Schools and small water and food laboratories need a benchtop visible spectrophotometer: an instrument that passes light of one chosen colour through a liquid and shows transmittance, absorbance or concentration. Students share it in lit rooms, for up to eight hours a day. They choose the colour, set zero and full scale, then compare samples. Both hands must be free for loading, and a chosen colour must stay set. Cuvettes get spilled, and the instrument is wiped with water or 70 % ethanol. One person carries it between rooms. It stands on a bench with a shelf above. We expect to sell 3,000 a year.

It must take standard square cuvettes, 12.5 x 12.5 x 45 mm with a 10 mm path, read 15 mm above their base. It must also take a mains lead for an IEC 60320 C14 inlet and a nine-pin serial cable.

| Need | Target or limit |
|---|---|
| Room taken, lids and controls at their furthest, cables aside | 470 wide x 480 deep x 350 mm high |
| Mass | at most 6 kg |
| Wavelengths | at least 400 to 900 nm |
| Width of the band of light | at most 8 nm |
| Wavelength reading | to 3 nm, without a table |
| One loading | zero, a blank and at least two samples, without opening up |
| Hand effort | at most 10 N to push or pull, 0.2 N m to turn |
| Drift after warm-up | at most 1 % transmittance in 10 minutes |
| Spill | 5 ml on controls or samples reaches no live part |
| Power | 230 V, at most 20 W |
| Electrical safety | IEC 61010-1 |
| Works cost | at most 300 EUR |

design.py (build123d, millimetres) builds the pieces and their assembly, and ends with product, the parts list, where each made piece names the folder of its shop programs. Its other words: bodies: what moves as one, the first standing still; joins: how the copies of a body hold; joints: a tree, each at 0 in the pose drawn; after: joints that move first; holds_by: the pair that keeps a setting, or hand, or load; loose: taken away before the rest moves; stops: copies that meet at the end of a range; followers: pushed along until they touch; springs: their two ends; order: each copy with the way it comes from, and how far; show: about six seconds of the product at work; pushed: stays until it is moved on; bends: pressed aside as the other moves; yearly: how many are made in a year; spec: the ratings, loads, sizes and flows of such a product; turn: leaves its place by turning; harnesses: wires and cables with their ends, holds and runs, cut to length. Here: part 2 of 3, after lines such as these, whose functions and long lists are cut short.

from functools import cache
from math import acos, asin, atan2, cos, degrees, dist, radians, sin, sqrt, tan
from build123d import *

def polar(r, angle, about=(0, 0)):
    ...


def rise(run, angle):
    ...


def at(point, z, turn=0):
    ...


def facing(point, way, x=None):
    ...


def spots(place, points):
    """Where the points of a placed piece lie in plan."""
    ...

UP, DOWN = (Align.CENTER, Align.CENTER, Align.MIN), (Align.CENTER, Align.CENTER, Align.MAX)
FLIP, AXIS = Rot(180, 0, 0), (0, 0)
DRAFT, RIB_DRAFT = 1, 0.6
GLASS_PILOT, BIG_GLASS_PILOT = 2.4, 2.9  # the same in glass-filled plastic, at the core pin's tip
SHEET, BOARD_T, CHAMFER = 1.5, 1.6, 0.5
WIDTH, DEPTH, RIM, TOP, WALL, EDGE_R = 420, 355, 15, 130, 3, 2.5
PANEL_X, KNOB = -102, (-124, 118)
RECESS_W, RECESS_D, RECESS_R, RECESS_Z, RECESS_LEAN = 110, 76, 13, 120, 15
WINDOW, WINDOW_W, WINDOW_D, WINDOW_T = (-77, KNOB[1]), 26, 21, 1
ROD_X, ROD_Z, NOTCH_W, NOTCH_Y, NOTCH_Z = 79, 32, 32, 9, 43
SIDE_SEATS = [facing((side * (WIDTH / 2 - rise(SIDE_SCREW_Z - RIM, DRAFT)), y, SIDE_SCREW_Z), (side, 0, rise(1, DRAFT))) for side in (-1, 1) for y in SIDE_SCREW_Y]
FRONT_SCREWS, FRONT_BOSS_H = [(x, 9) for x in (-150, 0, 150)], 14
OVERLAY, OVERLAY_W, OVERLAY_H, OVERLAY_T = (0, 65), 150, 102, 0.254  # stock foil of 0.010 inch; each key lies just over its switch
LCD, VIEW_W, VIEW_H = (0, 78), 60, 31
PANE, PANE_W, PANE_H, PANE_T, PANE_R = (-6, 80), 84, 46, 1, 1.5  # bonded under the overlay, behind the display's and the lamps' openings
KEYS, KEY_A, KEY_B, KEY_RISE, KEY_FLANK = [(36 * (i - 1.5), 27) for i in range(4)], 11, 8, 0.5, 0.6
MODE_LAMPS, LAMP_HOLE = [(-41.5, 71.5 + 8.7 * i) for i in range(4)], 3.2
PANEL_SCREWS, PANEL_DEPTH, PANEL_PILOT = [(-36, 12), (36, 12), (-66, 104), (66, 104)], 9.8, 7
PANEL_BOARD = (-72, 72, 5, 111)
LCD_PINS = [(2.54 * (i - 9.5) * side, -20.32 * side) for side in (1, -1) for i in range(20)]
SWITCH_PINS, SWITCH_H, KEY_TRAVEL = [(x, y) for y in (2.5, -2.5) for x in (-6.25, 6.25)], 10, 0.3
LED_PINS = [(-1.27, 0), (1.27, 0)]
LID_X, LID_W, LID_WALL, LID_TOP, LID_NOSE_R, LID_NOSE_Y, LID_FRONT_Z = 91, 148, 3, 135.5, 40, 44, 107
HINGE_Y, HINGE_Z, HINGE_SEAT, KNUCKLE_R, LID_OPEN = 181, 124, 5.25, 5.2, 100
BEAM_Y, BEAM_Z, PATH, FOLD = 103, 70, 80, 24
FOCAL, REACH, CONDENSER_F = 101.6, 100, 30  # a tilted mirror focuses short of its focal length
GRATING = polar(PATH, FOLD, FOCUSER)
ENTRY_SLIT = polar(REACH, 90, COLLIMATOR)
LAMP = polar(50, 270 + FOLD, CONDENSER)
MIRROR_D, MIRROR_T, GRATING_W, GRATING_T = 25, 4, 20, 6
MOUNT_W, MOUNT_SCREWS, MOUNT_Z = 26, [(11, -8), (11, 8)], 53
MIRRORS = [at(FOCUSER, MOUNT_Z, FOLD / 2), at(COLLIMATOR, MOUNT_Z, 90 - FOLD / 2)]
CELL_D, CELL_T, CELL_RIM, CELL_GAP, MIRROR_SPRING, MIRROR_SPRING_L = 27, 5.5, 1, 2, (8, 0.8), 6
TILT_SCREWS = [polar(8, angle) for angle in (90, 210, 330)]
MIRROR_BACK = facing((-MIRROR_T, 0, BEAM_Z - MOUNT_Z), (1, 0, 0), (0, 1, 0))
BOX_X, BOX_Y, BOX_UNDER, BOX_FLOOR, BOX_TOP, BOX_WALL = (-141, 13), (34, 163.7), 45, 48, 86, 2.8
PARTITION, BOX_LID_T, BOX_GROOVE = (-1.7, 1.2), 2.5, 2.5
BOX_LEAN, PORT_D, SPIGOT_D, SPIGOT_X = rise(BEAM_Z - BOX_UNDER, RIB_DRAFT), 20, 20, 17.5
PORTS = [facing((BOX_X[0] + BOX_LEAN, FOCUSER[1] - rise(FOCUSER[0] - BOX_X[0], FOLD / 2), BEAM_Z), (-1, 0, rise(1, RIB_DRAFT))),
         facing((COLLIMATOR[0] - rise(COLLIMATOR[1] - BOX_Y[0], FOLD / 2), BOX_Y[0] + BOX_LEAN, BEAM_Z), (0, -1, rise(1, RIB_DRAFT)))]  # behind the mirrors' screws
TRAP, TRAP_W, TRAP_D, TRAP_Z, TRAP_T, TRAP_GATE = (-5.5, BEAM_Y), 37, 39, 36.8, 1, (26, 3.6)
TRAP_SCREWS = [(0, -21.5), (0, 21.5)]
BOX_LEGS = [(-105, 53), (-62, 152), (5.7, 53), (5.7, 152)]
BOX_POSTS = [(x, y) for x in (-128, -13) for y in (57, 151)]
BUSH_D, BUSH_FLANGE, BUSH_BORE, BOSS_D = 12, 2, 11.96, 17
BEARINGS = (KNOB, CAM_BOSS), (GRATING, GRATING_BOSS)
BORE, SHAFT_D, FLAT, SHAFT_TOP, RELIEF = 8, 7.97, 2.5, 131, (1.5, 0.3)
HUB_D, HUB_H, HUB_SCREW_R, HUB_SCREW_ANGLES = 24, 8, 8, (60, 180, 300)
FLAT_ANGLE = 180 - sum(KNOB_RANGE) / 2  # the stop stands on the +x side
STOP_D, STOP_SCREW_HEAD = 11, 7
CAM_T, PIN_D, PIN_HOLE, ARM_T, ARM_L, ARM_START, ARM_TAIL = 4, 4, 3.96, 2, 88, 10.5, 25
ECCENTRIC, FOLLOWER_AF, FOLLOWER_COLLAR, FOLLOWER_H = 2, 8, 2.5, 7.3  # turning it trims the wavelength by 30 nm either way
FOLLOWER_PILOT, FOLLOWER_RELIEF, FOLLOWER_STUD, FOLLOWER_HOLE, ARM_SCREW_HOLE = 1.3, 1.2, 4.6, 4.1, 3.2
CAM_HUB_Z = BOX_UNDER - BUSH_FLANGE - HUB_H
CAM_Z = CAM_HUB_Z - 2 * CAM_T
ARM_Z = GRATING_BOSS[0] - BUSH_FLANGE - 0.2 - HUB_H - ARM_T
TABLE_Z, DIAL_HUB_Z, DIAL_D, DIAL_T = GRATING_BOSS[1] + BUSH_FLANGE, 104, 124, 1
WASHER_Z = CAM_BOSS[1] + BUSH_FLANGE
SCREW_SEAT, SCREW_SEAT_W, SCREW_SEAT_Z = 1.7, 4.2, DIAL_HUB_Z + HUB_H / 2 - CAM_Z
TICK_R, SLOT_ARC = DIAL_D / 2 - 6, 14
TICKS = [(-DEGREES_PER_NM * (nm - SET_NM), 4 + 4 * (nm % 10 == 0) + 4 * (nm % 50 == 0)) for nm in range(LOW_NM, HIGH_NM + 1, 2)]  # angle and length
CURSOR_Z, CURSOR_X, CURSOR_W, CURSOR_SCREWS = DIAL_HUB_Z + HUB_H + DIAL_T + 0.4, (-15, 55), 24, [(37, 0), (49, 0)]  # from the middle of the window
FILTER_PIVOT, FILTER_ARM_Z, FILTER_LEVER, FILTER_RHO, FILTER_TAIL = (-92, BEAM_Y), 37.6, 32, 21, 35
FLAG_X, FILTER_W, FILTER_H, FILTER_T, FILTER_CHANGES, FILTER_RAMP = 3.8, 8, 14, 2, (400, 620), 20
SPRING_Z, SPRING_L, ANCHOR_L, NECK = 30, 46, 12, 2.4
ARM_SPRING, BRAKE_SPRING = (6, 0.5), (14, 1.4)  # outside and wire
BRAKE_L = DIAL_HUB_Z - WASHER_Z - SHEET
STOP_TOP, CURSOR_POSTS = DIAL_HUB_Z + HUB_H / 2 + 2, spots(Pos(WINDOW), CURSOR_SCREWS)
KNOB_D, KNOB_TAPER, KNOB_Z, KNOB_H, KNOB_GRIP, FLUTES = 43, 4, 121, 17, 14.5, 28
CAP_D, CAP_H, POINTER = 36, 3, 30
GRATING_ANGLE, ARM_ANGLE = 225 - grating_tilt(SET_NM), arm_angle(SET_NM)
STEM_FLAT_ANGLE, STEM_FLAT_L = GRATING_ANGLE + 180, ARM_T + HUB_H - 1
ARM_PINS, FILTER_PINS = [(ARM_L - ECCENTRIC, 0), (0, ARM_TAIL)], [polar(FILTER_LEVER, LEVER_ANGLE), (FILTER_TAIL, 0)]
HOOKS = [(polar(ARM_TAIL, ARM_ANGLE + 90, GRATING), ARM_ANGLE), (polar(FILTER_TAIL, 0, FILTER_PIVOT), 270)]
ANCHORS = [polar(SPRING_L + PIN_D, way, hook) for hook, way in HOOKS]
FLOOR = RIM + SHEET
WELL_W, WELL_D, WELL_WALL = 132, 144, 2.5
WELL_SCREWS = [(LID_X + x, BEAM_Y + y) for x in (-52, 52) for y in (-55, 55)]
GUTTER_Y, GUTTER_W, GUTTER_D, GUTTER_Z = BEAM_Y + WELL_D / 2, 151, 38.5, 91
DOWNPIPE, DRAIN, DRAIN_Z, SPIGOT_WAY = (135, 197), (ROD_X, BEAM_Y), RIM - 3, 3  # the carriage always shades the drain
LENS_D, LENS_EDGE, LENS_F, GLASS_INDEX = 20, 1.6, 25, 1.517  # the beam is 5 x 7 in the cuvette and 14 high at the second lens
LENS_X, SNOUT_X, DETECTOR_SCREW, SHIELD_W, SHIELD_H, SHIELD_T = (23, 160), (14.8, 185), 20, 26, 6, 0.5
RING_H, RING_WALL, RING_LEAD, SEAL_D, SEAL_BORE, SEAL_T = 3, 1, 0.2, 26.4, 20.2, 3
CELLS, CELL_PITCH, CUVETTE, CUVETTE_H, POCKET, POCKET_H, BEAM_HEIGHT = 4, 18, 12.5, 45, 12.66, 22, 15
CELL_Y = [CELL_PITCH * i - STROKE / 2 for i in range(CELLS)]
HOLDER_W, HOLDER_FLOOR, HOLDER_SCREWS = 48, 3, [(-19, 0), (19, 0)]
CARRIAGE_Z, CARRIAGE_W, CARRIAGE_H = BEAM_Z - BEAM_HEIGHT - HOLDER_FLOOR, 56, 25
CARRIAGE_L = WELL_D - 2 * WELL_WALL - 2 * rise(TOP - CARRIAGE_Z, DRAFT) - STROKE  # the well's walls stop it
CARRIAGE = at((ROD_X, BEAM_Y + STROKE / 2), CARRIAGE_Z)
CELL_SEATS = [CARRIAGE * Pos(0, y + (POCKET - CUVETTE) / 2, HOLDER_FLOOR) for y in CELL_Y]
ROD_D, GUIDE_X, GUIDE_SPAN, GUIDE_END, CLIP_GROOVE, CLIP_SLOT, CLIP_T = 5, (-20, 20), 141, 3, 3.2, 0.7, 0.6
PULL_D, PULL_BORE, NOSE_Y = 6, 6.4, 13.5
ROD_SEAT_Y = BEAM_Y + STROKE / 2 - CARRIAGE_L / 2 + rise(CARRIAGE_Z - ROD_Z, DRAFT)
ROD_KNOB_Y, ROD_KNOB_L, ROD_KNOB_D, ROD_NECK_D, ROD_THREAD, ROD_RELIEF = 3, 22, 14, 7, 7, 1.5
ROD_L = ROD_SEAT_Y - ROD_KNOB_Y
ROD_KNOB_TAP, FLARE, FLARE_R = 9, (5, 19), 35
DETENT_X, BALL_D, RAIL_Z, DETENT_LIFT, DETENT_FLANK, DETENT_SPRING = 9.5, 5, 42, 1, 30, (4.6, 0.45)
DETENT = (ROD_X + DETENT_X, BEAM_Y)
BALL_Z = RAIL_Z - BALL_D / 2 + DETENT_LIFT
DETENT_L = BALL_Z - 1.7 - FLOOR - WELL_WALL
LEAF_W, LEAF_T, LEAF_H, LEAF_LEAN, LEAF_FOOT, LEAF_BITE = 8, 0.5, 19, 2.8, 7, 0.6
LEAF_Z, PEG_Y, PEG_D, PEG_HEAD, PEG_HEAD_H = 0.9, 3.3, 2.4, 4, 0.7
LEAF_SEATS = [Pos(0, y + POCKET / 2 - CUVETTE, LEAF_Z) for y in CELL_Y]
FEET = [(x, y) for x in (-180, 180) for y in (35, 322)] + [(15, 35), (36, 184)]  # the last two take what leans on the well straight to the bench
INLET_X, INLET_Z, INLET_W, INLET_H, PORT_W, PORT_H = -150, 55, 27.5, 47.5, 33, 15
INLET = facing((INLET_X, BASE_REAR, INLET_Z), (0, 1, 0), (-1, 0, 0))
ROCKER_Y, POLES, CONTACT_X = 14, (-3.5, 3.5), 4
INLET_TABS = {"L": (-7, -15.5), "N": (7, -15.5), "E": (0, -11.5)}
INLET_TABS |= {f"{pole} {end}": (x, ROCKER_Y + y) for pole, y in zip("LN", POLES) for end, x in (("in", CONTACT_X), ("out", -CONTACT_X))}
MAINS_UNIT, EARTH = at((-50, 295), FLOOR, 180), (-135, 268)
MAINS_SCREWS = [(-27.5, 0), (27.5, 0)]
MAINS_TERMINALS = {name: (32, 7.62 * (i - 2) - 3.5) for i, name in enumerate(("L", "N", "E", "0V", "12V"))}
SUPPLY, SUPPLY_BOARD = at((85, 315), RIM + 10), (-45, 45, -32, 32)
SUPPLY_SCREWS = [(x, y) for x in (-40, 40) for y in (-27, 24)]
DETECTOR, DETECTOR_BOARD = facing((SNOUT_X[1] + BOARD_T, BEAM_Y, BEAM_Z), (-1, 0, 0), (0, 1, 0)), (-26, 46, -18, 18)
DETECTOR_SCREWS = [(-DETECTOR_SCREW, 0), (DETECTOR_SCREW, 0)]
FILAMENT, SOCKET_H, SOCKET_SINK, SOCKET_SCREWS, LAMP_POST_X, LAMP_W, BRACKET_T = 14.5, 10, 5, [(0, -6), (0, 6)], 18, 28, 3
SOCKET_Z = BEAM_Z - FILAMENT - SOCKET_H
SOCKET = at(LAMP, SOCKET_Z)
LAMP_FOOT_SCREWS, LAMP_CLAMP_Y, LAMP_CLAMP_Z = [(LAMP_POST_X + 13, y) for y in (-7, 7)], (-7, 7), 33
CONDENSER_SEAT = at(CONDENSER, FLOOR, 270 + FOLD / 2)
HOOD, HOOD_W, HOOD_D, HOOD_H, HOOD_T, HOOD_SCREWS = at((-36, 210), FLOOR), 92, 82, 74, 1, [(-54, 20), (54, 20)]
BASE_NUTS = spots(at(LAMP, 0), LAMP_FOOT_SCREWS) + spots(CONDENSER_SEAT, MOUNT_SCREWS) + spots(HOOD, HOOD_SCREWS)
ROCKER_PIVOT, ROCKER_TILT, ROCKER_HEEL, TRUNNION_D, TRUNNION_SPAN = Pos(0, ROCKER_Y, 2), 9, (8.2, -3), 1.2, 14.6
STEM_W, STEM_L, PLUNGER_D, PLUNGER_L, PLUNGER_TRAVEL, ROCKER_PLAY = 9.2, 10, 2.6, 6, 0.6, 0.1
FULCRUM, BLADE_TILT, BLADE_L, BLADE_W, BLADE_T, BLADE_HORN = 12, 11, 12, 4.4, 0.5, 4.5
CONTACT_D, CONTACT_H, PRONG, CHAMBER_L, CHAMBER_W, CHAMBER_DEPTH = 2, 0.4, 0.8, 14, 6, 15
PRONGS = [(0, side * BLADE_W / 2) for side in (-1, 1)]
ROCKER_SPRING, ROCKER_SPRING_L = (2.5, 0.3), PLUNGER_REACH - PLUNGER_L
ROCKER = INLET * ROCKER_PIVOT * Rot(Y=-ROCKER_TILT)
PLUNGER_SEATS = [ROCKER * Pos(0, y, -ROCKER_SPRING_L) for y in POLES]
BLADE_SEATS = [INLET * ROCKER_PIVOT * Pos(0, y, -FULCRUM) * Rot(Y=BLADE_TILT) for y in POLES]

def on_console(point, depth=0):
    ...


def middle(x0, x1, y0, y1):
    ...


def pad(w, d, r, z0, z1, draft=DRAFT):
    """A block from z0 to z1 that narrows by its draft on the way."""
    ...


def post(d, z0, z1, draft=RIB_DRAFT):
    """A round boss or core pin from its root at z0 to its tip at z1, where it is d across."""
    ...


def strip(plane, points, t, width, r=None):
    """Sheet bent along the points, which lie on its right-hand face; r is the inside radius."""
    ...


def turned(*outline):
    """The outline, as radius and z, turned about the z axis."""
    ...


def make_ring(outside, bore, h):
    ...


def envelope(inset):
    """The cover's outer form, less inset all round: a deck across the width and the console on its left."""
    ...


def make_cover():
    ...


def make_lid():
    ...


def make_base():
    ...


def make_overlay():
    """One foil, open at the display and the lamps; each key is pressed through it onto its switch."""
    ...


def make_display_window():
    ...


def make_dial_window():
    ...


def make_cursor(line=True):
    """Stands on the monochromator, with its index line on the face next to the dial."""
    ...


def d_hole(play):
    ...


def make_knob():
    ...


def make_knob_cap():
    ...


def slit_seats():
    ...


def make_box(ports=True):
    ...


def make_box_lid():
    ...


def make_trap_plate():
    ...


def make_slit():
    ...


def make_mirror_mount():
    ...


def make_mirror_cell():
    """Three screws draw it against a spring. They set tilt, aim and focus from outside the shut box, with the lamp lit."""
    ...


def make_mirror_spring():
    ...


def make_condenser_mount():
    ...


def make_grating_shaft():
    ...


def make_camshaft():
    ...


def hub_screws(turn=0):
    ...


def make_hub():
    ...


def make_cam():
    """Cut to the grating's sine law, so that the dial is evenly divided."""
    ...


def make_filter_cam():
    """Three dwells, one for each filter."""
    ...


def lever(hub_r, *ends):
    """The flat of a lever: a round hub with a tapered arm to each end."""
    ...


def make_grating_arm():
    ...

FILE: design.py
def make_grating_follower():
    """An eccentric, turned by a spanner from the front and locked by its M3 nut."""
    thread = -FOLLOWER_PILOT - FOLLOWER_RELIEF
    with BuildPart() as follower:
        with BuildSketch():
            RegularPolygon(FOLLOWER_AF / 2, 6, major_radius=False)
        extrude(amount=FOLLOWER_COLLAR)
        add(turned((0, -FOLLOWER_STUD), (1.1, -FOLLOWER_STUD), (1.5, 0.4 - FOLLOWER_STUD), (1.5, thread), (1.15, thread), (1.15, -FOLLOWER_PILOT), (2, -FOLLOWER_PILOT), (2, 0), (0, 0)))
        with Locations((ECCENTRIC, 0)):
            Cylinder(PIN_D / 2, FOLLOWER_H, align=UP)
    return follower.part


def make_filter_arm():
    flag, beam = FLAG_X - FILTER_PIVOT[0], BEAM_Z - FILTER_ARM_Z
    with BuildPart() as arm:
        with BuildSketch():
            add(lever(7, *FILTER_PINS))
        extrude(amount=ARM_T)
        add(strip(Plane.XZ, [(FILTER_TAIL, 0), (flag + ARM_T, 0), (flag + ARM_T, beam - 8)], ARM_T, 10))
        with BuildSketch(Plane.YZ.offset(flag)):
            with Locations((0, beam)):
                RectangleRounded(3 * FILTER_W + 5, FILTER_H + 4, 2)
                RectangleRounded(3 * FILTER_W - 2, FILTER_H - 4, 0.5, mode=Mode.SUBTRACT)
        extrude(amount=ARM_T)
        Hole(3.4, ARM_T)
        with Locations(*FILTER_PINS):
            Hole(PIN_HOLE / 2, ARM_T)
    return arm.part


def make_dial(ticks=True):
    with BuildPart() as dial:
        with BuildSketch():
            Circle(DIAL_D / 2)
            Circle(BORE / 2 + 0.1, mode=Mode.SUBTRACT)
            for angle in HUB_SCREW_ANGLES:  # the dial is reset in these slots
                SlotArc(Edge.make_circle(HUB_SCREW_R, start_angle=FLAT_ANGLE + angle - SLOT_ARC, end_angle=FLAT_ANGLE + angle + SLOT_ARC), 3.4, mode=Mode.SUBTRACT)
        extrude(amount=DIAL_T)
        if ticks:
            add([Solid.make_box(length, 0.2, 0.3).moved(Rot(Z=angle) * Pos(TICK_R - length, -0.1, DIAL_T - 0.3)) for angle, length in TICKS], mode=Mode.SUBTRACT)
    return dial.part


def make_brake_washer():
    """Turns with the shaft, so that the spring isn't wound up and the dial doesn't creep back."""
    with BuildPart() as washer:
        with BuildSketch():
            Circle(8)
            add(d_hole(0.1), mode=Mode.SUBTRACT)
        extrude(amount=SHEET)
    return washer.part


def coil(outside, wire, length):
    return make_ring(outside, outside - 2 * wire, length)


def make_arm_spring():
    return coil(*ARM_SPRING, SPRING_L)


def make_brake_spring():
    return coil(*BRAKE_SPRING, BRAKE_L)


# ---- Lamp house


def make_lamp_foot():
    with BuildPart() as foot:
        add(strip(Plane.XZ, [(LAMP_POST_X, LAMP_CLAMP_Z + 8 - FLOOR), (LAMP_POST_X, 0), (LAMP_POST_X + 20, 0)], SHEET, LAMP_W))
        with BuildSketch():
            with Locations(*LAMP_FOOT_SCREWS):
                SlotOverall(7, 3.4)  # sets the lamp sideways
        with BuildSketch(Plane.YZ.offset(LAMP_POST_X)):
            with Locations(*[(y, LAMP_CLAMP_Z - FLOOR) for y in LAMP_CLAMP_Y]):
                SlotOverall(7, 3.4, rotation=90)  # sets its height
        extrude(amount=SHEET, mode=Mode.SUBTRACT)
    return foot.part


def make_lamp_bracket():
    with BuildPart() as bracket:
        add(strip(Plane.XZ, [(LAMP_POST_X, LAMP_CLAMP_Z - 6 - SOCKET_Z), (LAMP_POST_X, 0), (-10, 0)], BRACKET_T, LAMP_W))
        Hole(2.85)
        with Locations(*SOCKET_SCREWS):
            Hole(1.25)
        with Locations(*[facing((LAMP_POST_X, y, LAMP_CLAMP_Z - SOCKET_Z), (1, 0, 0)) for y in LAMP_CLAMP_Y]):
            Hole(1.5, BRACKET_T)
    return bracket.part


def make_lamp_cover():
    x, y = HOOD_W / 2, HOOD_D / 2
    with BuildPart() as hood:
        add(strip(Plane.XZ, [(-x - 14, 0), (-x + HOOD_T, 0), (-x + HOOD_T, HOOD_H - HOOD_T), (x - HOOD_T, HOOD_H - HOOD_T), (x - HOOD_T, 0), (x + 14, 0)], HOOD_T, HOOD_D - 5))
        add(strip(Plane.YZ, [(y, 14), (y, HOOD_H), (-y, HOOD_H), (-y, 2)], HOOD_T, HOOD_W - 5))
        with Locations(*HOOD_SCREWS):
            Hole(1.7, HOOD_T)
        with Locations(facing((ENTRY_SLIT[0] - HOOD.position.X, -y, BEAM_Z - FLOOR), (0, 1, 0))):
            Hole(4, HOOD_T)
        with BuildSketch(Plane.XZ.offset(-y)):
            with Locations((18, HOOD_H - 18)):
                with GridLocations(8, 0, 5, 1):
                    SlotOverall(18, 3, rotation=90)
        extrude(amount=HOOD_T, mode=Mode.SUBTRACT)
    return hood.part


# ---- Sample compartment


def lens_height(r):
    radius = LENS_F * (GLASS_INDEX - 1)
    return LENS_EDGE + sqrt(radius**2 - r**2) - sqrt(radius**2 - LENS_D**2 / 4)


def lens_seats():
    """Each lens's flat face, with z toward the sample."""
    return [facing((x, BEAM_Y, BEAM_Z), (way, 0, 0)) for x, way in zip(LENS_X, (1, -1))]


def well_form(inset):
    return pad(WELL_W - 2 * inset, WELL_D - 2 * inset, 6.5 - inset, TOP, FLOOR + inset).moved(Pos(LID_X, BEAM_Y))


def gutter(grow):
    """Catches what runs through the hinge's slot, and props the deck behind it."""
    return pad(GUTTER_W + 2 * grow, GUTTER_D + 2 * grow, 1.5 + grow, TOP, GUTTER_Z - grow, RIB_DRAFT).moved(Pos(LID_X, GUTTER_Y + GUTTER_D / 2))


def drains(grow):
    """Both run out under the base."""
    return [post(d + 2 * grow, z - grow, DRAIN_Z, DRAFT).moved(Pos(place)) for place, d, z in ((DOWNPIPE, 7, GUTTER_Z), (DRAIN, 4.5, FLOOR + WELL_WALL))]


def make_well():
    nose = facing((ROD_X, NOSE_Y, ROD_Z), (0, 1, 0), (1, 0, 0))
    with BuildPart() as well:
        add([well_form(0), gutter(WELL_WALL)])
        add(envelope(WALL), mode=Mode.INTERSECT)  # the cover lies on the rim
        add(drains(1.8))
        for seat, end, x in zip(lens_seats(), SNOUT_X, LENS_X):
            with Locations(seat):
                add(post(LENS_D + 5, 10, -abs(end - x)))
        with Locations(*[DETECTOR * Pos(*screw, BOARD_T) for screw in DETECTOR_SCREWS]):
            add(post(6.4, SNOUT_X[1] - LENS_X[1] + 6, 0))
            add(post(GLASS_PILOT, 0, 9), mode=Mode.SUBTRACT)
        with BuildPart():  # the nose carries the pull rod when it is drawn out
            with Locations(nose):
                add(post(PULL_BORE + 4.6, 21, 0))
                with Locations((0, 10)):
                    add(pad(2.6, 20, 0, 21, 0, RIB_DRAFT))
            split(bisect_by=Plane.XY.offset(FLOOR))
        add([well_form(WELL_WALL), gutter(0), *drains(0)], mode=Mode.SUBTRACT)
        for seat, end, x in zip(lens_seats(), SNOUT_X, LENS_X):
            r, out = LENS_D / 2, -abs(end - x)
            shoulder = lens_height(r - 1)
            with Locations(seat):
                add(turned((0, out), (r + 0.05 + rise(-out - RING_H, DRAFT), out), (r + 0.05, -RING_H), (r + 0.05, shoulder), (r - 1, shoulder), (r - 1.2, 14), (0, 14)), mode=Mode.SUBTRACT)
        with Locations(*WELL_SCREWS):
            add(post(7.5, FLOOR + WELL_WALL, FLOOR + 15))
            add(post(BIG_GLASS_PILOT, FLOOR, FLOOR + 13), mode=Mode.SUBTRACT)
        with Locations(DETENT):  # pocket for the detent, drained below
            add(post(8.6, FLOOR + WELL_WALL, RAIL_Z - 0.7))
            add([post(BALL_D - 0.1, RAIL_Z, FLOOR + WELL_WALL, 0.5), post(2.4, FLOOR + WELL_WALL, FLOOR)], mode=Mode.SUBTRACT)
        with Locations(*[facing((ROD_X + x, BEAM_Y, ROD_Z), (0, 1, 0)) for x in GUIDE_X]):
            Cylinder(ROD_D / 2 + 0.1, WELL_D, mode=Mode.SUBTRACT)
        with Locations(nose):
            Cylinder(PULL_BORE / 2, 30, align=UP, mode=Mode.SUBTRACT)
    return well.part


def make_lens_ring():
    r, bore = LENS_D / 2, LENS_D / 2 - RING_WALL
    return turned((bore, 0), (r - RING_LEAD, 0), (r, RING_LEAD), (r, RING_H), (bore, RING_H))


def make_light_seal():
    return make_ring(SEAL_D, SEAL_BORE, SEAL_T)


def guide_ways():
    """A round hole for one guide rod and a slot for the other, so that the carriage can't bind."""
    with BuildPart() as ways:
        with BuildSketch(Plane.XZ):
            with Locations((GUIDE_X[0], ROD_Z - CARRIAGE_Z)):
                Circle(ROD_D / 2 + 0.1)
            with Locations((GUIDE_X[1], ROD_Z - CARRIAGE_Z)):
                SlotOverall(ROD_D + 1, ROD_D + 0.2)
        extrude(amount=CARRIAGE_L, both=True)
    return ways.part


def carriage_core():
    """Hollows the block over the pull rod's insert, from the front."""
    return pad(5.4, 12, 1, -5, 7.2).moved(facing((0, ROD_SEAT_Y - CARRIAGE.position.Y, -9.5), (0, 1, 0), (1, 0, 0)))


def make_carriage():
    rod_z, front = ROD_Z - CARRIAGE_Z, ROD_SEAT_Y - CARRIAGE.position.Y
    with BuildPart() as carriage:
        add(pad(CARRIAGE_W, CARRIAGE_L, 3, 0, -CARRIAGE_H))
        add(pad(CARRIAGE_W - 5, CARRIAGE_L - 5, 1.5, -CARRIAGE_H, -3, RIB_DRAFT), mode=Mode.SUBTRACT)
        with Locations((DETENT_X, 0)):  # the rail, with a notch for each cell
            add(pad(3, CARRIAGE_L - 4, 0, -3, RAIL_Z - CARRIAGE_Z, RIB_DRAFT))
        with BuildSketch(Plane.YZ.offset(DETENT_X)):
            with Locations(*[(y, BALL_Z - CARRIAGE_Z + BALL_D / 2 / cos(radians(DETENT_FLANK))) for y in CELL_Y]):
                Polygon(AXIS, polar(BALL_D, 180 + DETENT_FLANK), polar(BALL_D, -DETENT_FLANK), align=None)
        extrude(amount=2, both=True, mode=Mode.SUBTRACT)
        with Locations(*HOLDER_SCREWS):  # for M3 inserts
            add(post(8, -3, -7))
            Cylinder(2, 7, align=DOWN, mode=Mode.SUBTRACT)
        with Locations((0, front + 5.5)):
            add(pad(10, 8, 1, -3, -CARRIAGE_H + 0.3, RIB_DRAFT))
        add(carriage_core(), mode=Mode.SUBTRACT)
        with Locations(facing((0, front, rod_z), (0, 1, 0))):
            Hole(2.5, 8)
        add(guide_ways(), mode=Mode.SUBTRACT)
    return carriage.part


def make_holder(staked=True):
    """Comes out after two thumb screws, with its leaf springs staked on."""
    top = HOLDER_FLOOR + POCKET_H
    entry = POCKET + 2 * rise(POCKET_H, 0.5)
    with BuildPart() as holder:
        add(pad(HOLDER_W, CELLS * CELL_PITCH + 8, 3, 0, HOLDER_FLOOR))
        with Locations((0, -1.5)):
            add(pad(17.6, CELLS * CELL_PITCH + 3, 1.5, HOLDER_FLOOR, top, RIB_DRAFT))
        with Locations(*[(0, y) for y in CELL_Y]):
            add([pad(entry, entry, 0, top, HOLDER_FLOOR, 0.5), pad(entry + 1.2, entry + 1.2, 0, top, top - 1.2, 28)], mode=Mode.SUBTRACT)  # for a 12.5 mm cuvette
            add(pad(22, 8, 0, top, HOLDER_FLOOR + BEAM_HEIGHT - 7), mode=Mode.SUBTRACT)  # the beam's way
            with Locations((0, -CUVETTE / 2 - 1.4)):  # room for the leaf spring and its foot
                add(pad(LEAF_W + 1.6, 4.8, 0, top, 0, RIB_DRAFT), mode=Mode.SUBTRACT)
                Box(LEAF_W + 0.4, LEAF_FOOT + 1.7, LEAF_Z + LEAF_T, align=(Align.CENTER, Align.MIN, Align.MIN), mode=Mode.SUBTRACT)
        with Locations(*[seat * Pos(0, PEG_Y) for seat in LEAF_SEATS]):
            Cylinder(PEG_D / 2, LEAF_T, align=UP)
            d = PEG_HEAD if staked else PEG_D
            Cylinder(d / 2, PEG_HEAD_H * (PEG_HEAD / d) ** 2, align=DOWN)
        with Locations(*HOLDER_SCREWS):
            Hole(1.7, HOLDER_FLOOR)
    return holder.part


def make_leaf_spring():
    knee = (LEAF_BITE - LEAF_T, LEAF_H)  # presses the cuvette against the pocket's far wall
    with BuildPart() as leaf:
        add(strip(Plane.YZ, [polar(6, 112, knee), knee, (-LEAF_LEAN - LEAF_T, 0), (LEAF_FOOT, 0)], LEAF_T, LEAF_W, 4 * LEAF_T))
        with Locations((0, PEG_Y)):
            Hole(PEG_D / 2 + 0.05, 1)
    return leaf.part


def make_guide_rod():
    r, groove, clip = ROD_D / 2, CLIP_GROOVE / 2, GUIDE_SPAN / 2
    end = [(r, clip), (groove, clip), (groove, clip + CLIP_SLOT), (r, clip + CLIP_SLOT), (r, clip + GUIDE_END - CHAMFER), (r - CHAMFER, clip + GUIDE_END), (0, clip + GUIDE_END)]
    return turned(*[(x, -z) for x, z in end[::-1]], *end)


def make_pull_rod():
    end = [(PULL_D / 2, 0), (1.5, 0), (1.5, ROD_RELIEF), (2, ROD_RELIEF), (2, ROD_THREAD - CHAMFER), (2 - CHAMFER, ROD_THREAD), (0, ROD_THREAD)]  # M4, with its relief
    return turned(*[(x, -z) for x, z in end[::-1]], *[(x, ROD_L + z) for x, z in end])


def make_rod_knob():
    r, neck = ROD_KNOB_D / 2, ROD_NECK_D / 2
    with BuildPart() as knob:
        with BuildSketch(Plane.XZ):
            with BuildLine():
                Polyline((r, FLARE[1]), (r, ROD_KNOB_L - CHAMFER), (r - CHAMFER, ROD_KNOB_L), (0, ROD_KNOB_L), (0, ROD_KNOB_TAP + 4), (1.65, ROD_KNOB_TAP + 3), (1.65, ROD_KNOB_TAP), (2, ROD_KNOB_TAP), (2, 0), (neck, 0), (neck, FLARE[0]))
                RadiusArc((neck, FLARE[0]), (r, FLARE[1]), FLARE_R)
            make_face()
        revolve(axis=Axis.Z)
    return knob.part


def make_detent_spring():
    return coil(*DETENT_SPRING, DETENT_L)


def make_black_block():
    with BuildPart() as block:
        Box(CUVETTE, CUVETTE, CUVETTE_H, align=UP)
    return block.part


def make_shield():
    (x0, _, y0, y1), x, z = DETECTOR_BOARD, SHIELD_W / 2, -SHIELD_H
    with BuildPart() as shield:
        add(strip(Plane.XZ, [(-x0, 0), (x, 0), (x, z), (-x, z), (-x, 0), (x0, 0)], SHIELD_T, y1 - y0 - 2.4))
        add(strip(Plane.YZ, [(y1 - SHIELD_T, -0.2), (y1 - SHIELD_T, z), (y0 + SHIELD_T, z), (y0 + SHIELD_T, -0.2)], SHIELD_T, SHIELD_W - 1.4))  # end walls keep the light off the board
        with Locations(*DETECTOR_SCREWS):
            Hole(1.7, 1)
    return shield.part


# ---- Circuit boards


def board(outline, screws, leads=()):
    with BuildPart() as plate:
        with BuildSketch():
            with Locations(middle(*outline)):
                Rectangle(outline[1] - outline[0], outline[3] - outline[2])
            for d, points in ((3.2, screws), *leads):
                with Locations(*points):
                    Circle(d / 2, mode=Mode.SUBTRACT)
        extrude(amount=BOARD_T)
    return plate.part


def make_panel_board():
    pins = lambda places, pattern: [p for place in places for p in spots(Pos(place), pattern)]
    return board(PANEL_BOARD, PANEL_SCREWS, [(0.9, pins([LCD], LCD_PINS) + pins(MODE_LAMPS, LED_PINS)), (1.2, pins(KEYS, SWITCH_PINS))])


def make_supply_board():
    return board(SUPPLY_BOARD, SUPPLY_SCREWS, [(3.2, [(x, SUPPLY_BOARD[3] - 9.12) for x in (-12.5, 12.5)])])  # lugs of the D-sub


def make_detector_board():
    return board(DETECTOR_BOARD, DETECTOR_SCREWS)


# ---- Bought parts, without their knurls, ridges, teeth and, but for the mains switch, insides


def make_screw(d, length, head_d, head_h, point=0.12):
    with BuildPart() as screw:
        add(turned((0, -length), (d * 0.38, -length), (d / 2, point * d - length), (d / 2, 0), (head_d / 2, 0), (head_d / 2, head_h * 0.45), (head_d * 0.3, head_h), (0, head_h)))
        with Locations(Pos(Z=head_h), Pos(Z=head_h) * Rot(Z=90)):
            Box(d, d / 4, head_h, mode=Mode.SUBTRACT)
    return screw.part


def make_socket_screw(length, head=0):
    with BuildPart() as screw:
        Cylinder(2, length, align=DOWN)
        if head:
            Cylinder(STOP_SCREW_HEAD / 2, head, align=UP)
        with BuildSketch(Plane.XY.offset(head)):
            RegularPolygon(1.5 if head else 1, 6, major_radius=False)
        extrude(amount=-2.2, mode=Mode.SUBTRACT)
    return screw.part


def make_pin(d, length):
    return turned((0, 0), (d * 0.4, 0), (d / 2, d / 10), (d / 2, length - d / 10), (d * 0.4, length), (0, length))


def make_thumb_screw():
    return turned((0, -8), (1.2, -8), (1.5, -7.7), (1.5, 0), (3, 0), (3, 5), (6, 5), (6, 7.2), (5.7, 7.5), (0, 7.5))


def make_plug():
    r = PORT_D / 2
    with BuildPart() as plug:
        add(turned((0, 0), (r - 1.25, 0), (r - 1.25, -8.7), (r - 0.55, -8.7), (r + 0.4, -3.8), (r - 0.05, -BOX_WALL), (r - 0.05, 0), (r + 2, 0), (r + 2, 1.2), (0, 1.5)))
        with Locations((0, 0, -0.8)):
            with PolarLocations(r, 6):
                Box(r, 2, 8, align=DOWN, mode=Mode.SUBTRACT)
    return plug.part


def make_spring_pin():
    neck = ANCHOR_L - NECK
    return turned((0, 0), (2, 0), (2, neck - 0.7), (1.2, neck - 0.7), (1.2, neck + 0.7), (2, neck + 0.7), (2, ANCHOR_L), (0, ANCHOR_L))


def make_nut(d, across, h):
    with BuildPart() as nut:
        with BuildSketch():
            RegularPolygon(across / 2, 6, major_radius=False)
            Circle(d / 2, mode=Mode.SUBTRACT)
        extrude(amount=h)
    return nut.part


def make_clinch_nut():
    return turned((1.5, -0.9), (2.1, -0.9), (2.1, 0), (3.15, 0), (3.15, 1.5), (1.5, 1.5))


def make_clip():
    with BuildPart() as clip:
        add(make_ring(7.2, CLIP_GROOVE, CLIP_T))
        Box(5, 2.7, 2, align=(Align.MIN, Align.CENTER, Align.CENTER), mode=Mode.SUBTRACT)
    return clip.part


def make_insert(d, length):
    return make_ring(d + 1, d, -length)


def make_bush():
    return turned((4, -6), (BUSH_D / 2, -6), (BUSH_D / 2, 0), (8, 0), (8, BUSH_FLANGE), (4, BUSH_FLANGE))


def make_foot():
    return turned((2.15, 0), (2.15, -4.2), (4.5, -4.2), (4.5, -RIM), (7.5, -RIM), (8.6, 1.2 - RIM), (10, 0))


def make_lens():
    d, edge, crown = LENS_D, LENS_EDGE, lens_height(0)
    with BuildPart() as glass:
        with BuildSketch(Plane.XZ):
            with BuildLine():
                TangentArc((0, crown), (d / 2, edge), tangent=(1, 0))
                Polyline((d / 2, edge), (d / 2, 0), (0, 0), (0, crown))
            make_face()
        revolve(axis=Axis.Z)
    return glass.part


def make_mirror(focal):
    with BuildPart() as glass:
        with BuildSketch(Plane.XZ):
            with BuildLine():
                rim = (MIRROR_D / 2, MIRROR_D**2 / 16 / focal)
                TangentArc((0, 0), rim, tangent=(1, 0))
                Polyline(rim, (MIRROR_D / 2, -MIRROR_T), (0, -MIRROR_T), (0, 0))
            make_face()
        revolve(axis=Axis.Z)
    return glass.part

def make_cuvette():
    with BuildPart() as cuvette:
        Box(CUVETTE, CUVETTE, CUVETTE_H, align=UP)
        with Locations((0, 0, 1.5)):
            Box(10, 10, CUVETTE_H, align=UP, mode=Mode.SUBTRACT)
    return cuvette.part


def make_lamp():
    with BuildPart() as lamp:
        Box(7, 3, 7, align=UP)
        add(turned((0, 6), (3, 6), (4.5, 8), (4.5, FILAMENT + 5), (1, 23.5), (0.8, 25.5), (0, 25.5)))
        with Locations((-2, 0), (2, 0)):  # G4 pins
            Cylinder(0.35, 7.5, align=DOWN)
    return lamp.part


def make_socket():
    with BuildPart() as socket:
        Cylinder(8.5, SOCKET_H, align=UP)
        with Locations(*[(*screw, SOCKET_H) for screw in SOCKET_SCREWS]):
            CounterBoreHole(1.4, 2.7, SOCKET_SINK)
        with Locations((-2, 0, SOCKET_H), (2, 0, SOCKET_H)):
            Hole(0.35, 8)
    return socket.part


def make_lcd():
    with BuildPart() as lcd:
        Box(69.9, 38.1, 1.3, align=UP)
        Box(69.9, 33.1, 2.8, align=UP)
        with Locations(*[(x, y * 0.97, 0.5) for x, y in LCD_PINS]):
            Box(0.6, 1.6, 0.3, align=UP)
        with Locations(*[(*pin, 0.6) for pin in LCD_PINS]):
            Box(0.6, 0.3, 7.6, align=DOWN)
    return lcd.part


def make_led():
    with BuildPart() as led:
        add(turned((0, 0), (1.9, 0), (1.9, 1), (1.5, 1), (1.5, 3.7), (1.1, 4.8), (0, 5.16)))
        with Locations(*LED_PINS):
            Box(0.5, 0.5, 4, align=DOWN)
    return led.part


def make_switch():
    with BuildPart() as switch:
        Box(12, 12, 3.5, align=UP)
        with Locations((0, 0, 3.5)):
            Hole(3.5, 1.3)
        with Locations(*[(*pin, 1.3) for pin in SWITCH_PINS]):
            Box(0.6, 0.9, 4.8, align=DOWN)
    return switch.part


def make_switch_button():
    return turned((0, 2.7), (3.4, 2.7), (3.4, SWITCH_H - 0.15), (3.25, SWITCH_H), (0, SWITCH_H))


def pole_chamber():
    """The room round one blade, from its fulcrum; the terminals are drawn as one with the housing."""
    floor = FULCRUM - CHAMBER_DEPTH
    with BuildPart() as chamber:
        with Locations((0, 0, floor)):
            Box(CHAMBER_L, CHAMBER_W, CHAMBER_DEPTH, align=UP)
        with BuildSketch(Plane.XZ):  # knife edge of the incoming terminal
            Polygon((-1, floor), (1, floor), AXIS, align=None)
        extrude(amount=CHAMBER_W / 2, both=True, mode=Mode.SUBTRACT)
        with Locations(*[(*prong, 2 * BLADE_T) for prong in PRONGS]):  # they keep the blade on the edge
            Box(PRONG, PRONG, CHAMBER_DEPTH, align=DOWN, mode=Mode.SUBTRACT)
        with Locations(Rot(Y=-BLADE_TILT) * Pos(-CONTACT_X, 0, -CONTACT_H), Rot(Y=BLADE_TILT) * Pos(CONTACT_X, 0)):  # outgoing contact, and the rest when off
            Cylinder(CONTACT_D / 2, -floor, align=DOWN, mode=Mode.SUBTRACT)
    return chamber.part


def make_inlet():
    with BuildPart() as inlet:
        add([pad(31, 51.5, 2, 0, 3, 0), pad(INLET_W - 0.4, INLET_H - 0.4, 2.3, 0, -24, 0)])
        with BuildSketch(Plane.XY.offset(3)):
            with Locations((0, -13.5)):
                Polygon((-12.3, -8.3), (12.3, -8.3), (12.3, 3.3), (7.3, 8.3), (-7.3, 8.3), (-12.3, 3.3), align=None)  # IEC C14
        extrude(amount=-16.5, mode=Mode.SUBTRACT)
        with Locations(*[(*INLET_TABS[pole], -14) for pole in "LNE"]):
            Box(2, 4, 15.5, align=UP)
        with Locations(*[(*tab, -24) for tab in INLET_TABS.values()]):
            Box(0.8, 4.8, 8, align=DOWN)
        with Locations(ROCKER_PIVOT):
            with Locations((0, 0, (Rot(Y=ROCKER_TILT) * Pos(ROCKER_HEEL[0], 0, ROCKER_HEEL[1])).position.Z)):  # the rocker's heels stop on this floor
                Box(19.2, 13, 9, align=UP, mode=Mode.SUBTRACT)
            Cylinder((TRUNNION_D + ROCKER_PLAY) / 2, TRUNNION_SPAN + 4 * ROCKER_PLAY, rotation=(90, 0, 0), mode=Mode.SUBTRACT)
            with Locations(*[(0, y, -FULCRUM) for y in POLES]):
                add(pole_chamber(), mode=Mode.SUBTRACT)
        with Locations((0, 0.3, 3)):  # drawer for the 5 x 20 fuse
            Box(24, 8, 3, mode=Mode.SUBTRACT)
            Box(23, 7, 1.5, align=DOWN)
        with BuildSketch(Plane.XZ):
            Polygon((INLET_W / 2 - 0.5, -SHEET - 7), (INLET_W / 2 + 1, -SHEET - 0.1), (INLET_W / 2 - 0.5, -SHEET - 0.1), align=None)
            mirror(about=Plane.YZ)
        extrude(amount=4, both=True)
    return inlet.part


def make_rocker():
    with BuildPart() as rocker:
        with BuildSketch(Plane.XZ):
            Polygon((-ROCKER_HEEL[0], ROCKER_HEEL[1]), ROCKER_HEEL, (8.8, 3.2), (0, 1.8), (-8.8, 3.2), align=None)
        extrude(amount=6.3, both=True)
        Cylinder(TRUNNION_D / 2, TRUNNION_SPAN, rotation=(90, 0, 0))
        with Locations(*[(0, y) for y in POLES]):  # each stem guides a spring and its plunger
            Box(STEM_W, BLADE_W, STEM_L, align=DOWN)
            Cylinder((PLUNGER_D + ROCKER_PLAY) / 2, STEM_L, align=DOWN, mode=Mode.SUBTRACT)
    return rocker.part


def make_plunger():
    with BuildPart() as plunger:
        Cylinder(PLUNGER_D / 2, PLUNGER_L - PLUNGER_D / 2, align=DOWN)
        with Locations((0, 0, PLUNGER_D / 2 - PLUNGER_L)):
            Sphere(PLUNGER_D / 2)
    return plunger.part


def make_contact_blade():
    """A see-saw that the plunger tips; the rocker's stem follows up on its horns, and so parts a contact that sticks."""
    end = BLADE_L / 2
    with BuildPart() as blade:
        add(strip(Plane.XZ, [(-end, BLADE_HORN), (-end, 0), (end, 0), (end, BLADE_HORN)], BLADE_T, BLADE_W))
        with Locations(*PRONGS):
            Box(PRONG + 4 * ROCKER_PLAY, PRONG + 2 * ROCKER_PLAY, BLADE_T, align=UP, mode=Mode.SUBTRACT)
        with Locations((-CONTACT_X, 0)):
            Cylinder(CONTACT_D / 2, CONTACT_H, align=DOWN)
    return blade.part


def make_mains_unit():  # without its clear terminal flap
    with BuildPart() as unit:
        Box(78, 51, 1.5, align=UP)
        with Locations((-7, 0)):
            Box(64, 51, 28, align=UP)
        with Locations((31, -3.5)):
            Box(12, 39.6, 15, align=UP)
            with GridLocations(0, 7.62, 1, 6):
                Box(12, 1.2, 23, align=UP)
        with Locations(*[(*terminal, 15) for terminal in MAINS_TERMINALS.values()]):
            Cylinder(2.6, 2.5, align=UP)
        with Locations((-7, 0, 28)):
            with GridLocations(8, 8, 6, 4):
                Hole(2.5, 1)
        with Locations(*MAINS_SCREWS):
            Cylinder(1.5, 3, align=UP, mode=Mode.SUBTRACT)
    return unit.part


if __name__ == "__main__":
    m3x4, m3x5, m3x6, m3x8, m3x14 = (make_screw(3, length, 5.6, 2.4) for length in (4, 5, 6, 8, 14))
    m4x8, m25x8 = make_screw(4, 8, 8, 3.1), make_screw(2.5, 8, 5, 2.1)
    st29x8, st29x95, st35x13 = make_screw(2.9, 8, 5.5, 2.4), make_screw(2.9, 9.5, 5.5, 2.4), make_screw(3.5, 13, 6.6, 2.9)
    hub, bush, spring_pin, rod, set_screw = make_hub(), make_bush(), make_spring_pin(), make_guide_rod(), make_socket_screw(8)
    cam_hub, arm_hub, dial_hub = at(KNOB, CAM_HUB_Z, FLAT_ANGLE), at(GRATING, ARM_Z + ARM_T, STEM_FLAT_ANGLE), at(KNOB, DIAL_HUB_Z, FLAT_ANGLE)
    arm, filter_arm = at(GRATING, ARM_Z, ARM_ANGLE), at(FILTER_PIVOT, FILTER_ARM_Z)
    mirrors = [seat * MIRROR_BACK for seat in MIRRORS]
    filter_glass = Box(FILTER_T, FILTER_W, FILTER_H, align=(Align.MIN, Align.CENTER, Align.CENTER))
    assembly = Compound(children=[
        Location() * make_base(),  # Base-1
        *[at(p, RIM) * make_foot() for p in FEET],  # Foot
        *[at(p, RIM - 4.2) * FLIP * m4x8 for p in FEET],  # Foot screw
        at(EARTH, RIM) * make_pin(4, 12),  # Earth stud-1
        *[at(EARTH, FLOOR + z) * make_ring(8, 4.3, 0.5) for z in (0, 5.3)],  # Toothed washer
        *[at(EARTH, FLOOR + z) * make_nut(4, 7, 3.2) for z in (1.3, 5.8)],  # Earth nut
        *[at(p, RIM) * FLIP * make_clinch_nut() for p in BASE_NUTS],  # Clinch nut
        INLET * make_inlet(),  # Mains inlet-1
        ROCKER * make_rocker(),  # Mains rocker-1
        *[seat * coil(*ROCKER_SPRING, ROCKER_SPRING_L) for seat in PLUNGER_SEATS],  # Rocker spring
        *[seat * make_plunger() for seat in PLUNGER_SEATS],  # Rocker plunger
        *[seat * make_contact_blade() for seat in BLADE_SEATS],  # Contact blade
        MAINS_UNIT * make_mains_unit(),  # Power supply-1
        *[MAINS_UNIT * Pos(*p, -SHEET) * FLIP * make_ring(7, 3.2, 0.5) for p in MAINS_SCREWS],  # Power supply washer
        *[MAINS_UNIT * Pos(*p, -SHEET - 0.5) * FLIP * m3x4 for p in MAINS_SCREWS],  # Power supply screw
        *[at(p, RIM) * make_ring(4.2, 3, 10) for p in spots(SUPPLY, SUPPLY_SCREWS)],  # Standoff
        SUPPLY * make_supply_board(),  # Supply board-1
        *[SUPPLY * Pos(*p, BOARD_T) * m3x6 for p in SUPPLY_SCREWS],  # Supply board screw
        Location() * make_box(),  # Monochromator box-1
        *[at(p, RIM) * FLIP * st35x13 for p in BOX_LEGS],  # Box screw
        *[at(p, boss[1]) * bush for p, boss in BEARINGS],  # Upper bush
        *[at(p, boss[0]) * FLIP * bush for p, boss in BEARINGS],  # Lower bush
        *[seat * make_slit() for seat in slit_seats()],  # Slit
        *[seat * make_mirror_mount() for seat in MIRRORS],  # Mirror mount
        *[back * Pos(Z=MIRROR_T) * make_mirror(FOCAL) for back in mirrors],  # Mirror
        *[back * make_mirror_cell() for back in mirrors],  # Mirror cell
        *[back * Pos(Z=-CELL_T - CELL_GAP) * make_mirror_spring() for back in mirrors],  # Mirror spring
        *[back * Pos(*p, -CELL_T - CELL_GAP - SHEET) * FLIP * m3x8 for back in mirrors for p in TILT_SCREWS],  # Tilt screw
        *[port * make_plug() for port in PORTS],  # Port plug
        *[seat * Pos(*p, SHEET) * st29x95 for seat in MIRRORS for p in MOUNT_SCREWS],  # Mirror screw
        at(GRATING, TABLE_Z, GRATING_ANGLE) * make_grating_shaft(),  # Grating shaft-1
        at(GRATING, BEAM_Z, GRATING_ANGLE) * Box(GRATING_T, GRATING_W, GRATING_W, align=(Align.MAX, Align.CENTER, Align.CENTER)),  # Grating-1
        arm * make_grating_arm(),  # Grating arm-1
        arm * Pos(*ARM_PINS[0], ARM_T) * make_grating_follower(),  # Grating follower-1
        arm * Pos(ARM_PINS[0]) * FLIP * make_ring(6, 3.2, 0.5),  # Follower washer-1
        arm * Pos(*ARM_PINS[0], -0.5) * FLIP * make_nut(3, 5.5, 1.5),  # Follower nut-1
        arm * Pos(ARM_PINS[1]) * spring_pin,  # Spring pin-1
        arm_hub * hub,  # Hub-1
        arm_hub * facing((FLAT + 8, 0, HUB_H / 2), (1, 0, 0)) * set_screw,  # Set screw-1
        *[arm_hub * Pos(*p, -ARM_T) * FLIP * m3x8 for p in hub_screws()],  # Arm screw
        filter_arm * make_filter_arm(),  # Filter arm-1
        filter_arm * Pos(*FILTER_PINS[0], ARM_T) * FLIP * make_pin(PIN_D, 8),  # Filter follower-1
        filter_arm * Pos(*FILTER_PINS[1], ARM_T) * FLIP * spring_pin,  # Spring pin-2
        Pos(FLAG_X + ARM_T, BEAM_Y + FILTER_W, BEAM_Z) * filter_glass,  # Violet filter-1
        Pos(FLAG_X + ARM_T, BEAM_Y, BEAM_Z) * filter_glass,  # Green filter-1
        Pos(FLAG_X + ARM_T, BEAM_Y - FILTER_W, BEAM_Z) * filter_glass,  # Red filter-1
        filter_arm * FLIP * make_ring(9, 3.2, 0.8),  # Pivot washer-1
        filter_arm * Pos(Z=-0.8) * FLIP * st29x95,  # Pivot screw-1
        at(TRAP, TRAP_Z - TRAP_T) * make_trap_plate(),  # Trap plate-1
        *[at(TRAP, TRAP_Z - TRAP_T) * Pos(p) * FLIP * st29x8 for p in TRAP_SCREWS],  # Trap screw
        *[at(p, FILTER_ARM_Z + ARM_T) * FLIP * spring_pin for p in ANCHORS],  # Anchor pin
        *[at(hook, SPRING_Z, way) * facing((PIN_D / 2, 0, 0), (1, 0, 0)) * make_arm_spring() for hook, way in HOOKS],  # Arm spring
        at(KNOB, CAM_Z, FLAT_ANGLE) * make_camshaft(),  # Camshaft-1
        at(KNOB, CAM_Z) * make_cam(),  # Grating cam-1
        at(KNOB, CAM_Z + CAM_T) * make_filter_cam(),  # Filter cam-1
        cam_hub * hub,  # Hub-2
        cam_hub * facing((FLAT + 8, 0, HUB_H / 2), (1, 0, 0)) * set_screw,  # Set screw-2
        *[cam_hub * Pos(*p, -2 * CAM_T) * FLIP * m3x14 for p in hub_screws()],  # Cam screw
        Location() * make_box_lid(),  # Box lid-1
        *[at(p, BOX_TOP + BOX_LID_T) * st29x95 for p in BOX_POSTS],  # Box lid screw
        at(KNOB, WASHER_Z, FLAT_ANGLE) * make_brake_washer(),  # Brake washer-1
        at(KNOB, DIAL_HUB_Z - BRAKE_L) * make_brake_spring(),  # Brake spring-1
        dial_hub * hub,  # Hub-3
        dial_hub * facing((SCREW_SEAT + 12, 0, HUB_H / 2), (1, 0, 0)) * make_socket_screw(12, 4),  # Stop screw-1
        at(KNOB, DIAL_HUB_Z + HUB_H) * make_dial(),  # Dial-1
        *[dial_hub * Pos(*p, HUB_H + DIAL_T) * m3x6 for p in hub_screws()],  # Dial screw
        at(WINDOW, CURSOR_Z) * make_cursor(),  # Cursor-1
        *[at(p, CURSOR_Z + WINDOW_T) * st29x8 for p in CURSOR_POSTS],  # Cursor screw
        facing((BOX_X[1] - BOX_LEAN, BEAM_Y, BEAM_Z), (1, 0, rise(1, RIB_DRAFT))) * make_light_seal(),  # Light seal-1
        at(LAMP, FLOOR) * make_lamp_foot(),  # Lamp foot-1
        *[at(LAMP, FLOOR + SHEET) * Pos(p) * m3x5 for p in LAMP_FOOT_SCREWS],  # Lamp foot screw
        SOCKET * make_lamp_bracket(),  # Lamp bracket-1
        *[at(LAMP, LAMP_CLAMP_Z) * facing((LAMP_POST_X + SHEET, y, 0), (1, 0, 0)) * m3x5 for y in LAMP_CLAMP_Y],  # Lamp clamp screw
        SOCKET * FLIP * make_ring(6, 4, 5),  # Lead bush-1
        SOCKET * make_socket(),  # Lamp socket-1
        *[SOCKET * Pos(*p, SOCKET_H - SOCKET_SINK) * m25x8 for p in SOCKET_SCREWS],  # Socket screw
        SOCKET * Pos(Z=SOCKET_H) * make_lamp(),  # Lamp-1
        CONDENSER_SEAT * make_condenser_mount(),  # Condenser mount-1
        CONDENSER_SEAT * facing((0, 0, BEAM_Z - FLOOR), (1, 0, 0)) * make_mirror(CONDENSER_F),  # Condenser-1
        *[CONDENSER_SEAT * Pos(*p, SHEET) * m3x5 for p in MOUNT_SCREWS],  # Condenser screw
        HOOD * make_lamp_cover(),  # Lamp cover-1
        *[HOOD * Pos(*p, HOOD_T) * m3x5 for p in HOOD_SCREWS],  # Lamp cover screw
        Location() * make_well(),  # Sample well-1
        *[at(p, RIM) * FLIP * st35x13 for p in WELL_SCREWS],  # Well screw
        *[seat * make_lens() for seat in lens_seats()],  # Lens
        *[seat * FLIP * make_lens_ring() for seat in lens_seats()],  # Lens ring
        DETECTOR * make_detector_board(),  # Detector board-1
        DETECTOR * make_shield(),  # Detector shield-1
        *[DETECTOR * Pos(*p, -SHIELD_T) * FLIP * st29x95 for p in DETECTOR_SCREWS],  # Detector screw
        at(DETENT, FLOOR + WELL_WALL) * make_detent_spring(),  # Detent spring-1
        at(DETENT, BALL_Z) * Sphere(BALL_D / 2),  # Detent ball-1
        *[facing((ROD_X + x, BEAM_Y, ROD_Z), (0, 1, 0)) * rod for x in GUIDE_X],  # Guide rod
        *[facing((ROD_X + x, BEAM_Y + end * GUIDE_SPAN / 2, ROD_Z), (0, end, 0), (0, 0, -1)) * make_clip() for x in GUIDE_X for end in (-1, 1)],  # Clip
        CARRIAGE * make_carriage(),  # Carriage-1
        facing((ROD_X, ROD_SEAT_Y, ROD_Z), (0, -1, 0)) * make_insert(4, 8),  # Rod insert-1
        *[CARRIAGE * Pos(p) * make_insert(3, 6) for p in HOLDER_SCREWS],  # Holder insert
        facing((ROD_X, ROD_KNOB_Y, ROD_Z), (0, 1, 0)) * make_pull_rod(),  # Pull rod-1
        facing((ROD_X, ROD_KNOB_Y, ROD_Z), (0, -1, 0)) * make_rod_knob(),  # Rod knob-1
        CARRIAGE * make_holder(),  # Cell holder-1
        *[CARRIAGE * Pos(*p, HOLDER_FLOOR) * make_thumb_screw() for p in HOLDER_SCREWS],  # Holder screw
        *[CARRIAGE * seat * make_leaf_spring() for seat in LEAF_SEATS],  # Leaf spring
        *[seat * make_cuvette() for seat in CELL_SEATS[:-1]],  # Cuvette
        CELL_SEATS[-1] * make_black_block(),  # Black block-1
        Location() * make_cover(),  # Cover-1
        *[seat * m4x8 for seat in SIDE_SEATS],  # Side screw
        *[at(p, RIM) * FLIP * st35x13 for p in FRONT_SCREWS],  # Front screw
        Location() * make_lid(),  # Lid-1
        facing((LID_X, HINGE_Y, HINGE_Z), (1, 0, 0)) * rod,  # Hinge rod-1
        *[facing((LID_X + end * GUIDE_SPAN / 2, HINGE_Y, HINGE_Z), (end, 0, 0), (0, 0, 1)) * make_clip() for end in (-1, 1)],  # Hinge clip
        at(WINDOW, RECESS_Z - WALL - WINDOW_T) * make_dial_window(),  # Dial window-1
        on_console(PANE, OVERLAY_T + PANE_T) * make_display_window(),  # Display window-1
        on_console(AXIS, OVERLAY_T) * make_overlay(),  # Overlay-1
        on_console(AXIS, PANEL_DEPTH + BOARD_T) * make_panel_board(),  # Panel board-1
        *[on_console(p, PANEL_DEPTH + BOARD_T) * FLIP * st29x8 for p in PANEL_SCREWS],  # Panel screw
        on_console(LCD, PANEL_DEPTH - 2.6) * make_lcd(),  # Display-1
        *[on_console(p, PANEL_DEPTH - 2.4) * make_led() for p in MODE_LAMPS],  # Mode lamp
        *[on_console(p, PANEL_DEPTH) * make_switch() for p in KEYS],  # Switch
        *[on_console(p, PANEL_DEPTH) * make_switch_button() for p in KEYS],  # Switch button
        at(KNOB, KNOB_Z, FLAT_ANGLE) * make_knob(),  # Knob-1
        at(KNOB, SHAFT_TOP + 2) * make_ring(6, 3.2, 0.4),  # Knob washer-1
        at(KNOB, SHAFT_TOP + 2.4) * m3x8,  # Knob screw-1
        at(KNOB, KNOB_Z + KNOB_H - CAP_H, POINTER) * make_knob_cap(),  # Knob cap-1
    ])


def made(folder, material, finish, **more):
    return {"folder": folder, "material": material, "finish": finish, **more}


def bought(name, material, finish, grams, **more):
    return {"bought": name, "material": material, "finish": finish, "grams": grams, **more}


def copies(name, count, first=1):
    return [f"{name}-{i}" for i in range(first, count + 1)]


def put(names, way=None, travel=30):
    """One step of the assembly: these copies come from that way."""
    return {"put": [names] if isinstance(names, str) else names} | ({"from": list(way), "travel": travel} if way else {})


def group(name, *steps):
    return {"group": name, "steps": list(steps)}


def heading(angle):
    return [*polar(1, angle), 0]


def point(place, *local):
    return list((place * Pos(*local)).position)


def thread(d, pitch, start, end, male=False):
    return {"male": male, "d": d, "pitch": pitch, "from": list(start), "to": list(end)}


def spade(*tabs):
    """Push-on terminals on the back of the mains inlet."""
    pins = {str(i): point(INLET, *INLET_TABS[tab], -25) for i, tab in enumerate(tabs, 1)}
    return {"on": "Mains inlet-1", "by": "spade 4.8", "at": pins["1"], "out": FRONT, "pins": pins}


def fork(*names):
    """Fork terminals under the power supply's screws."""
    pins = {str(i): point(MAINS_UNIT, *MAINS_TERMINALS[name], 15) for i, name in enumerate(names, 1)}
    return {"on": "Power supply-1", "by": "fork", "at": pins["1"], "out": LEFT, "row": TOP_SIDE, "pins": pins}


def earth_ring(z, way):
    return {"on": "Earth stud-1", "by": "ring M4", "at": [*EARTH, z], "out": way, "row": TOP_SIDE}


def plug(board_name, ref):
    return {"board": f"{board_name} board-1", "ref": ref}
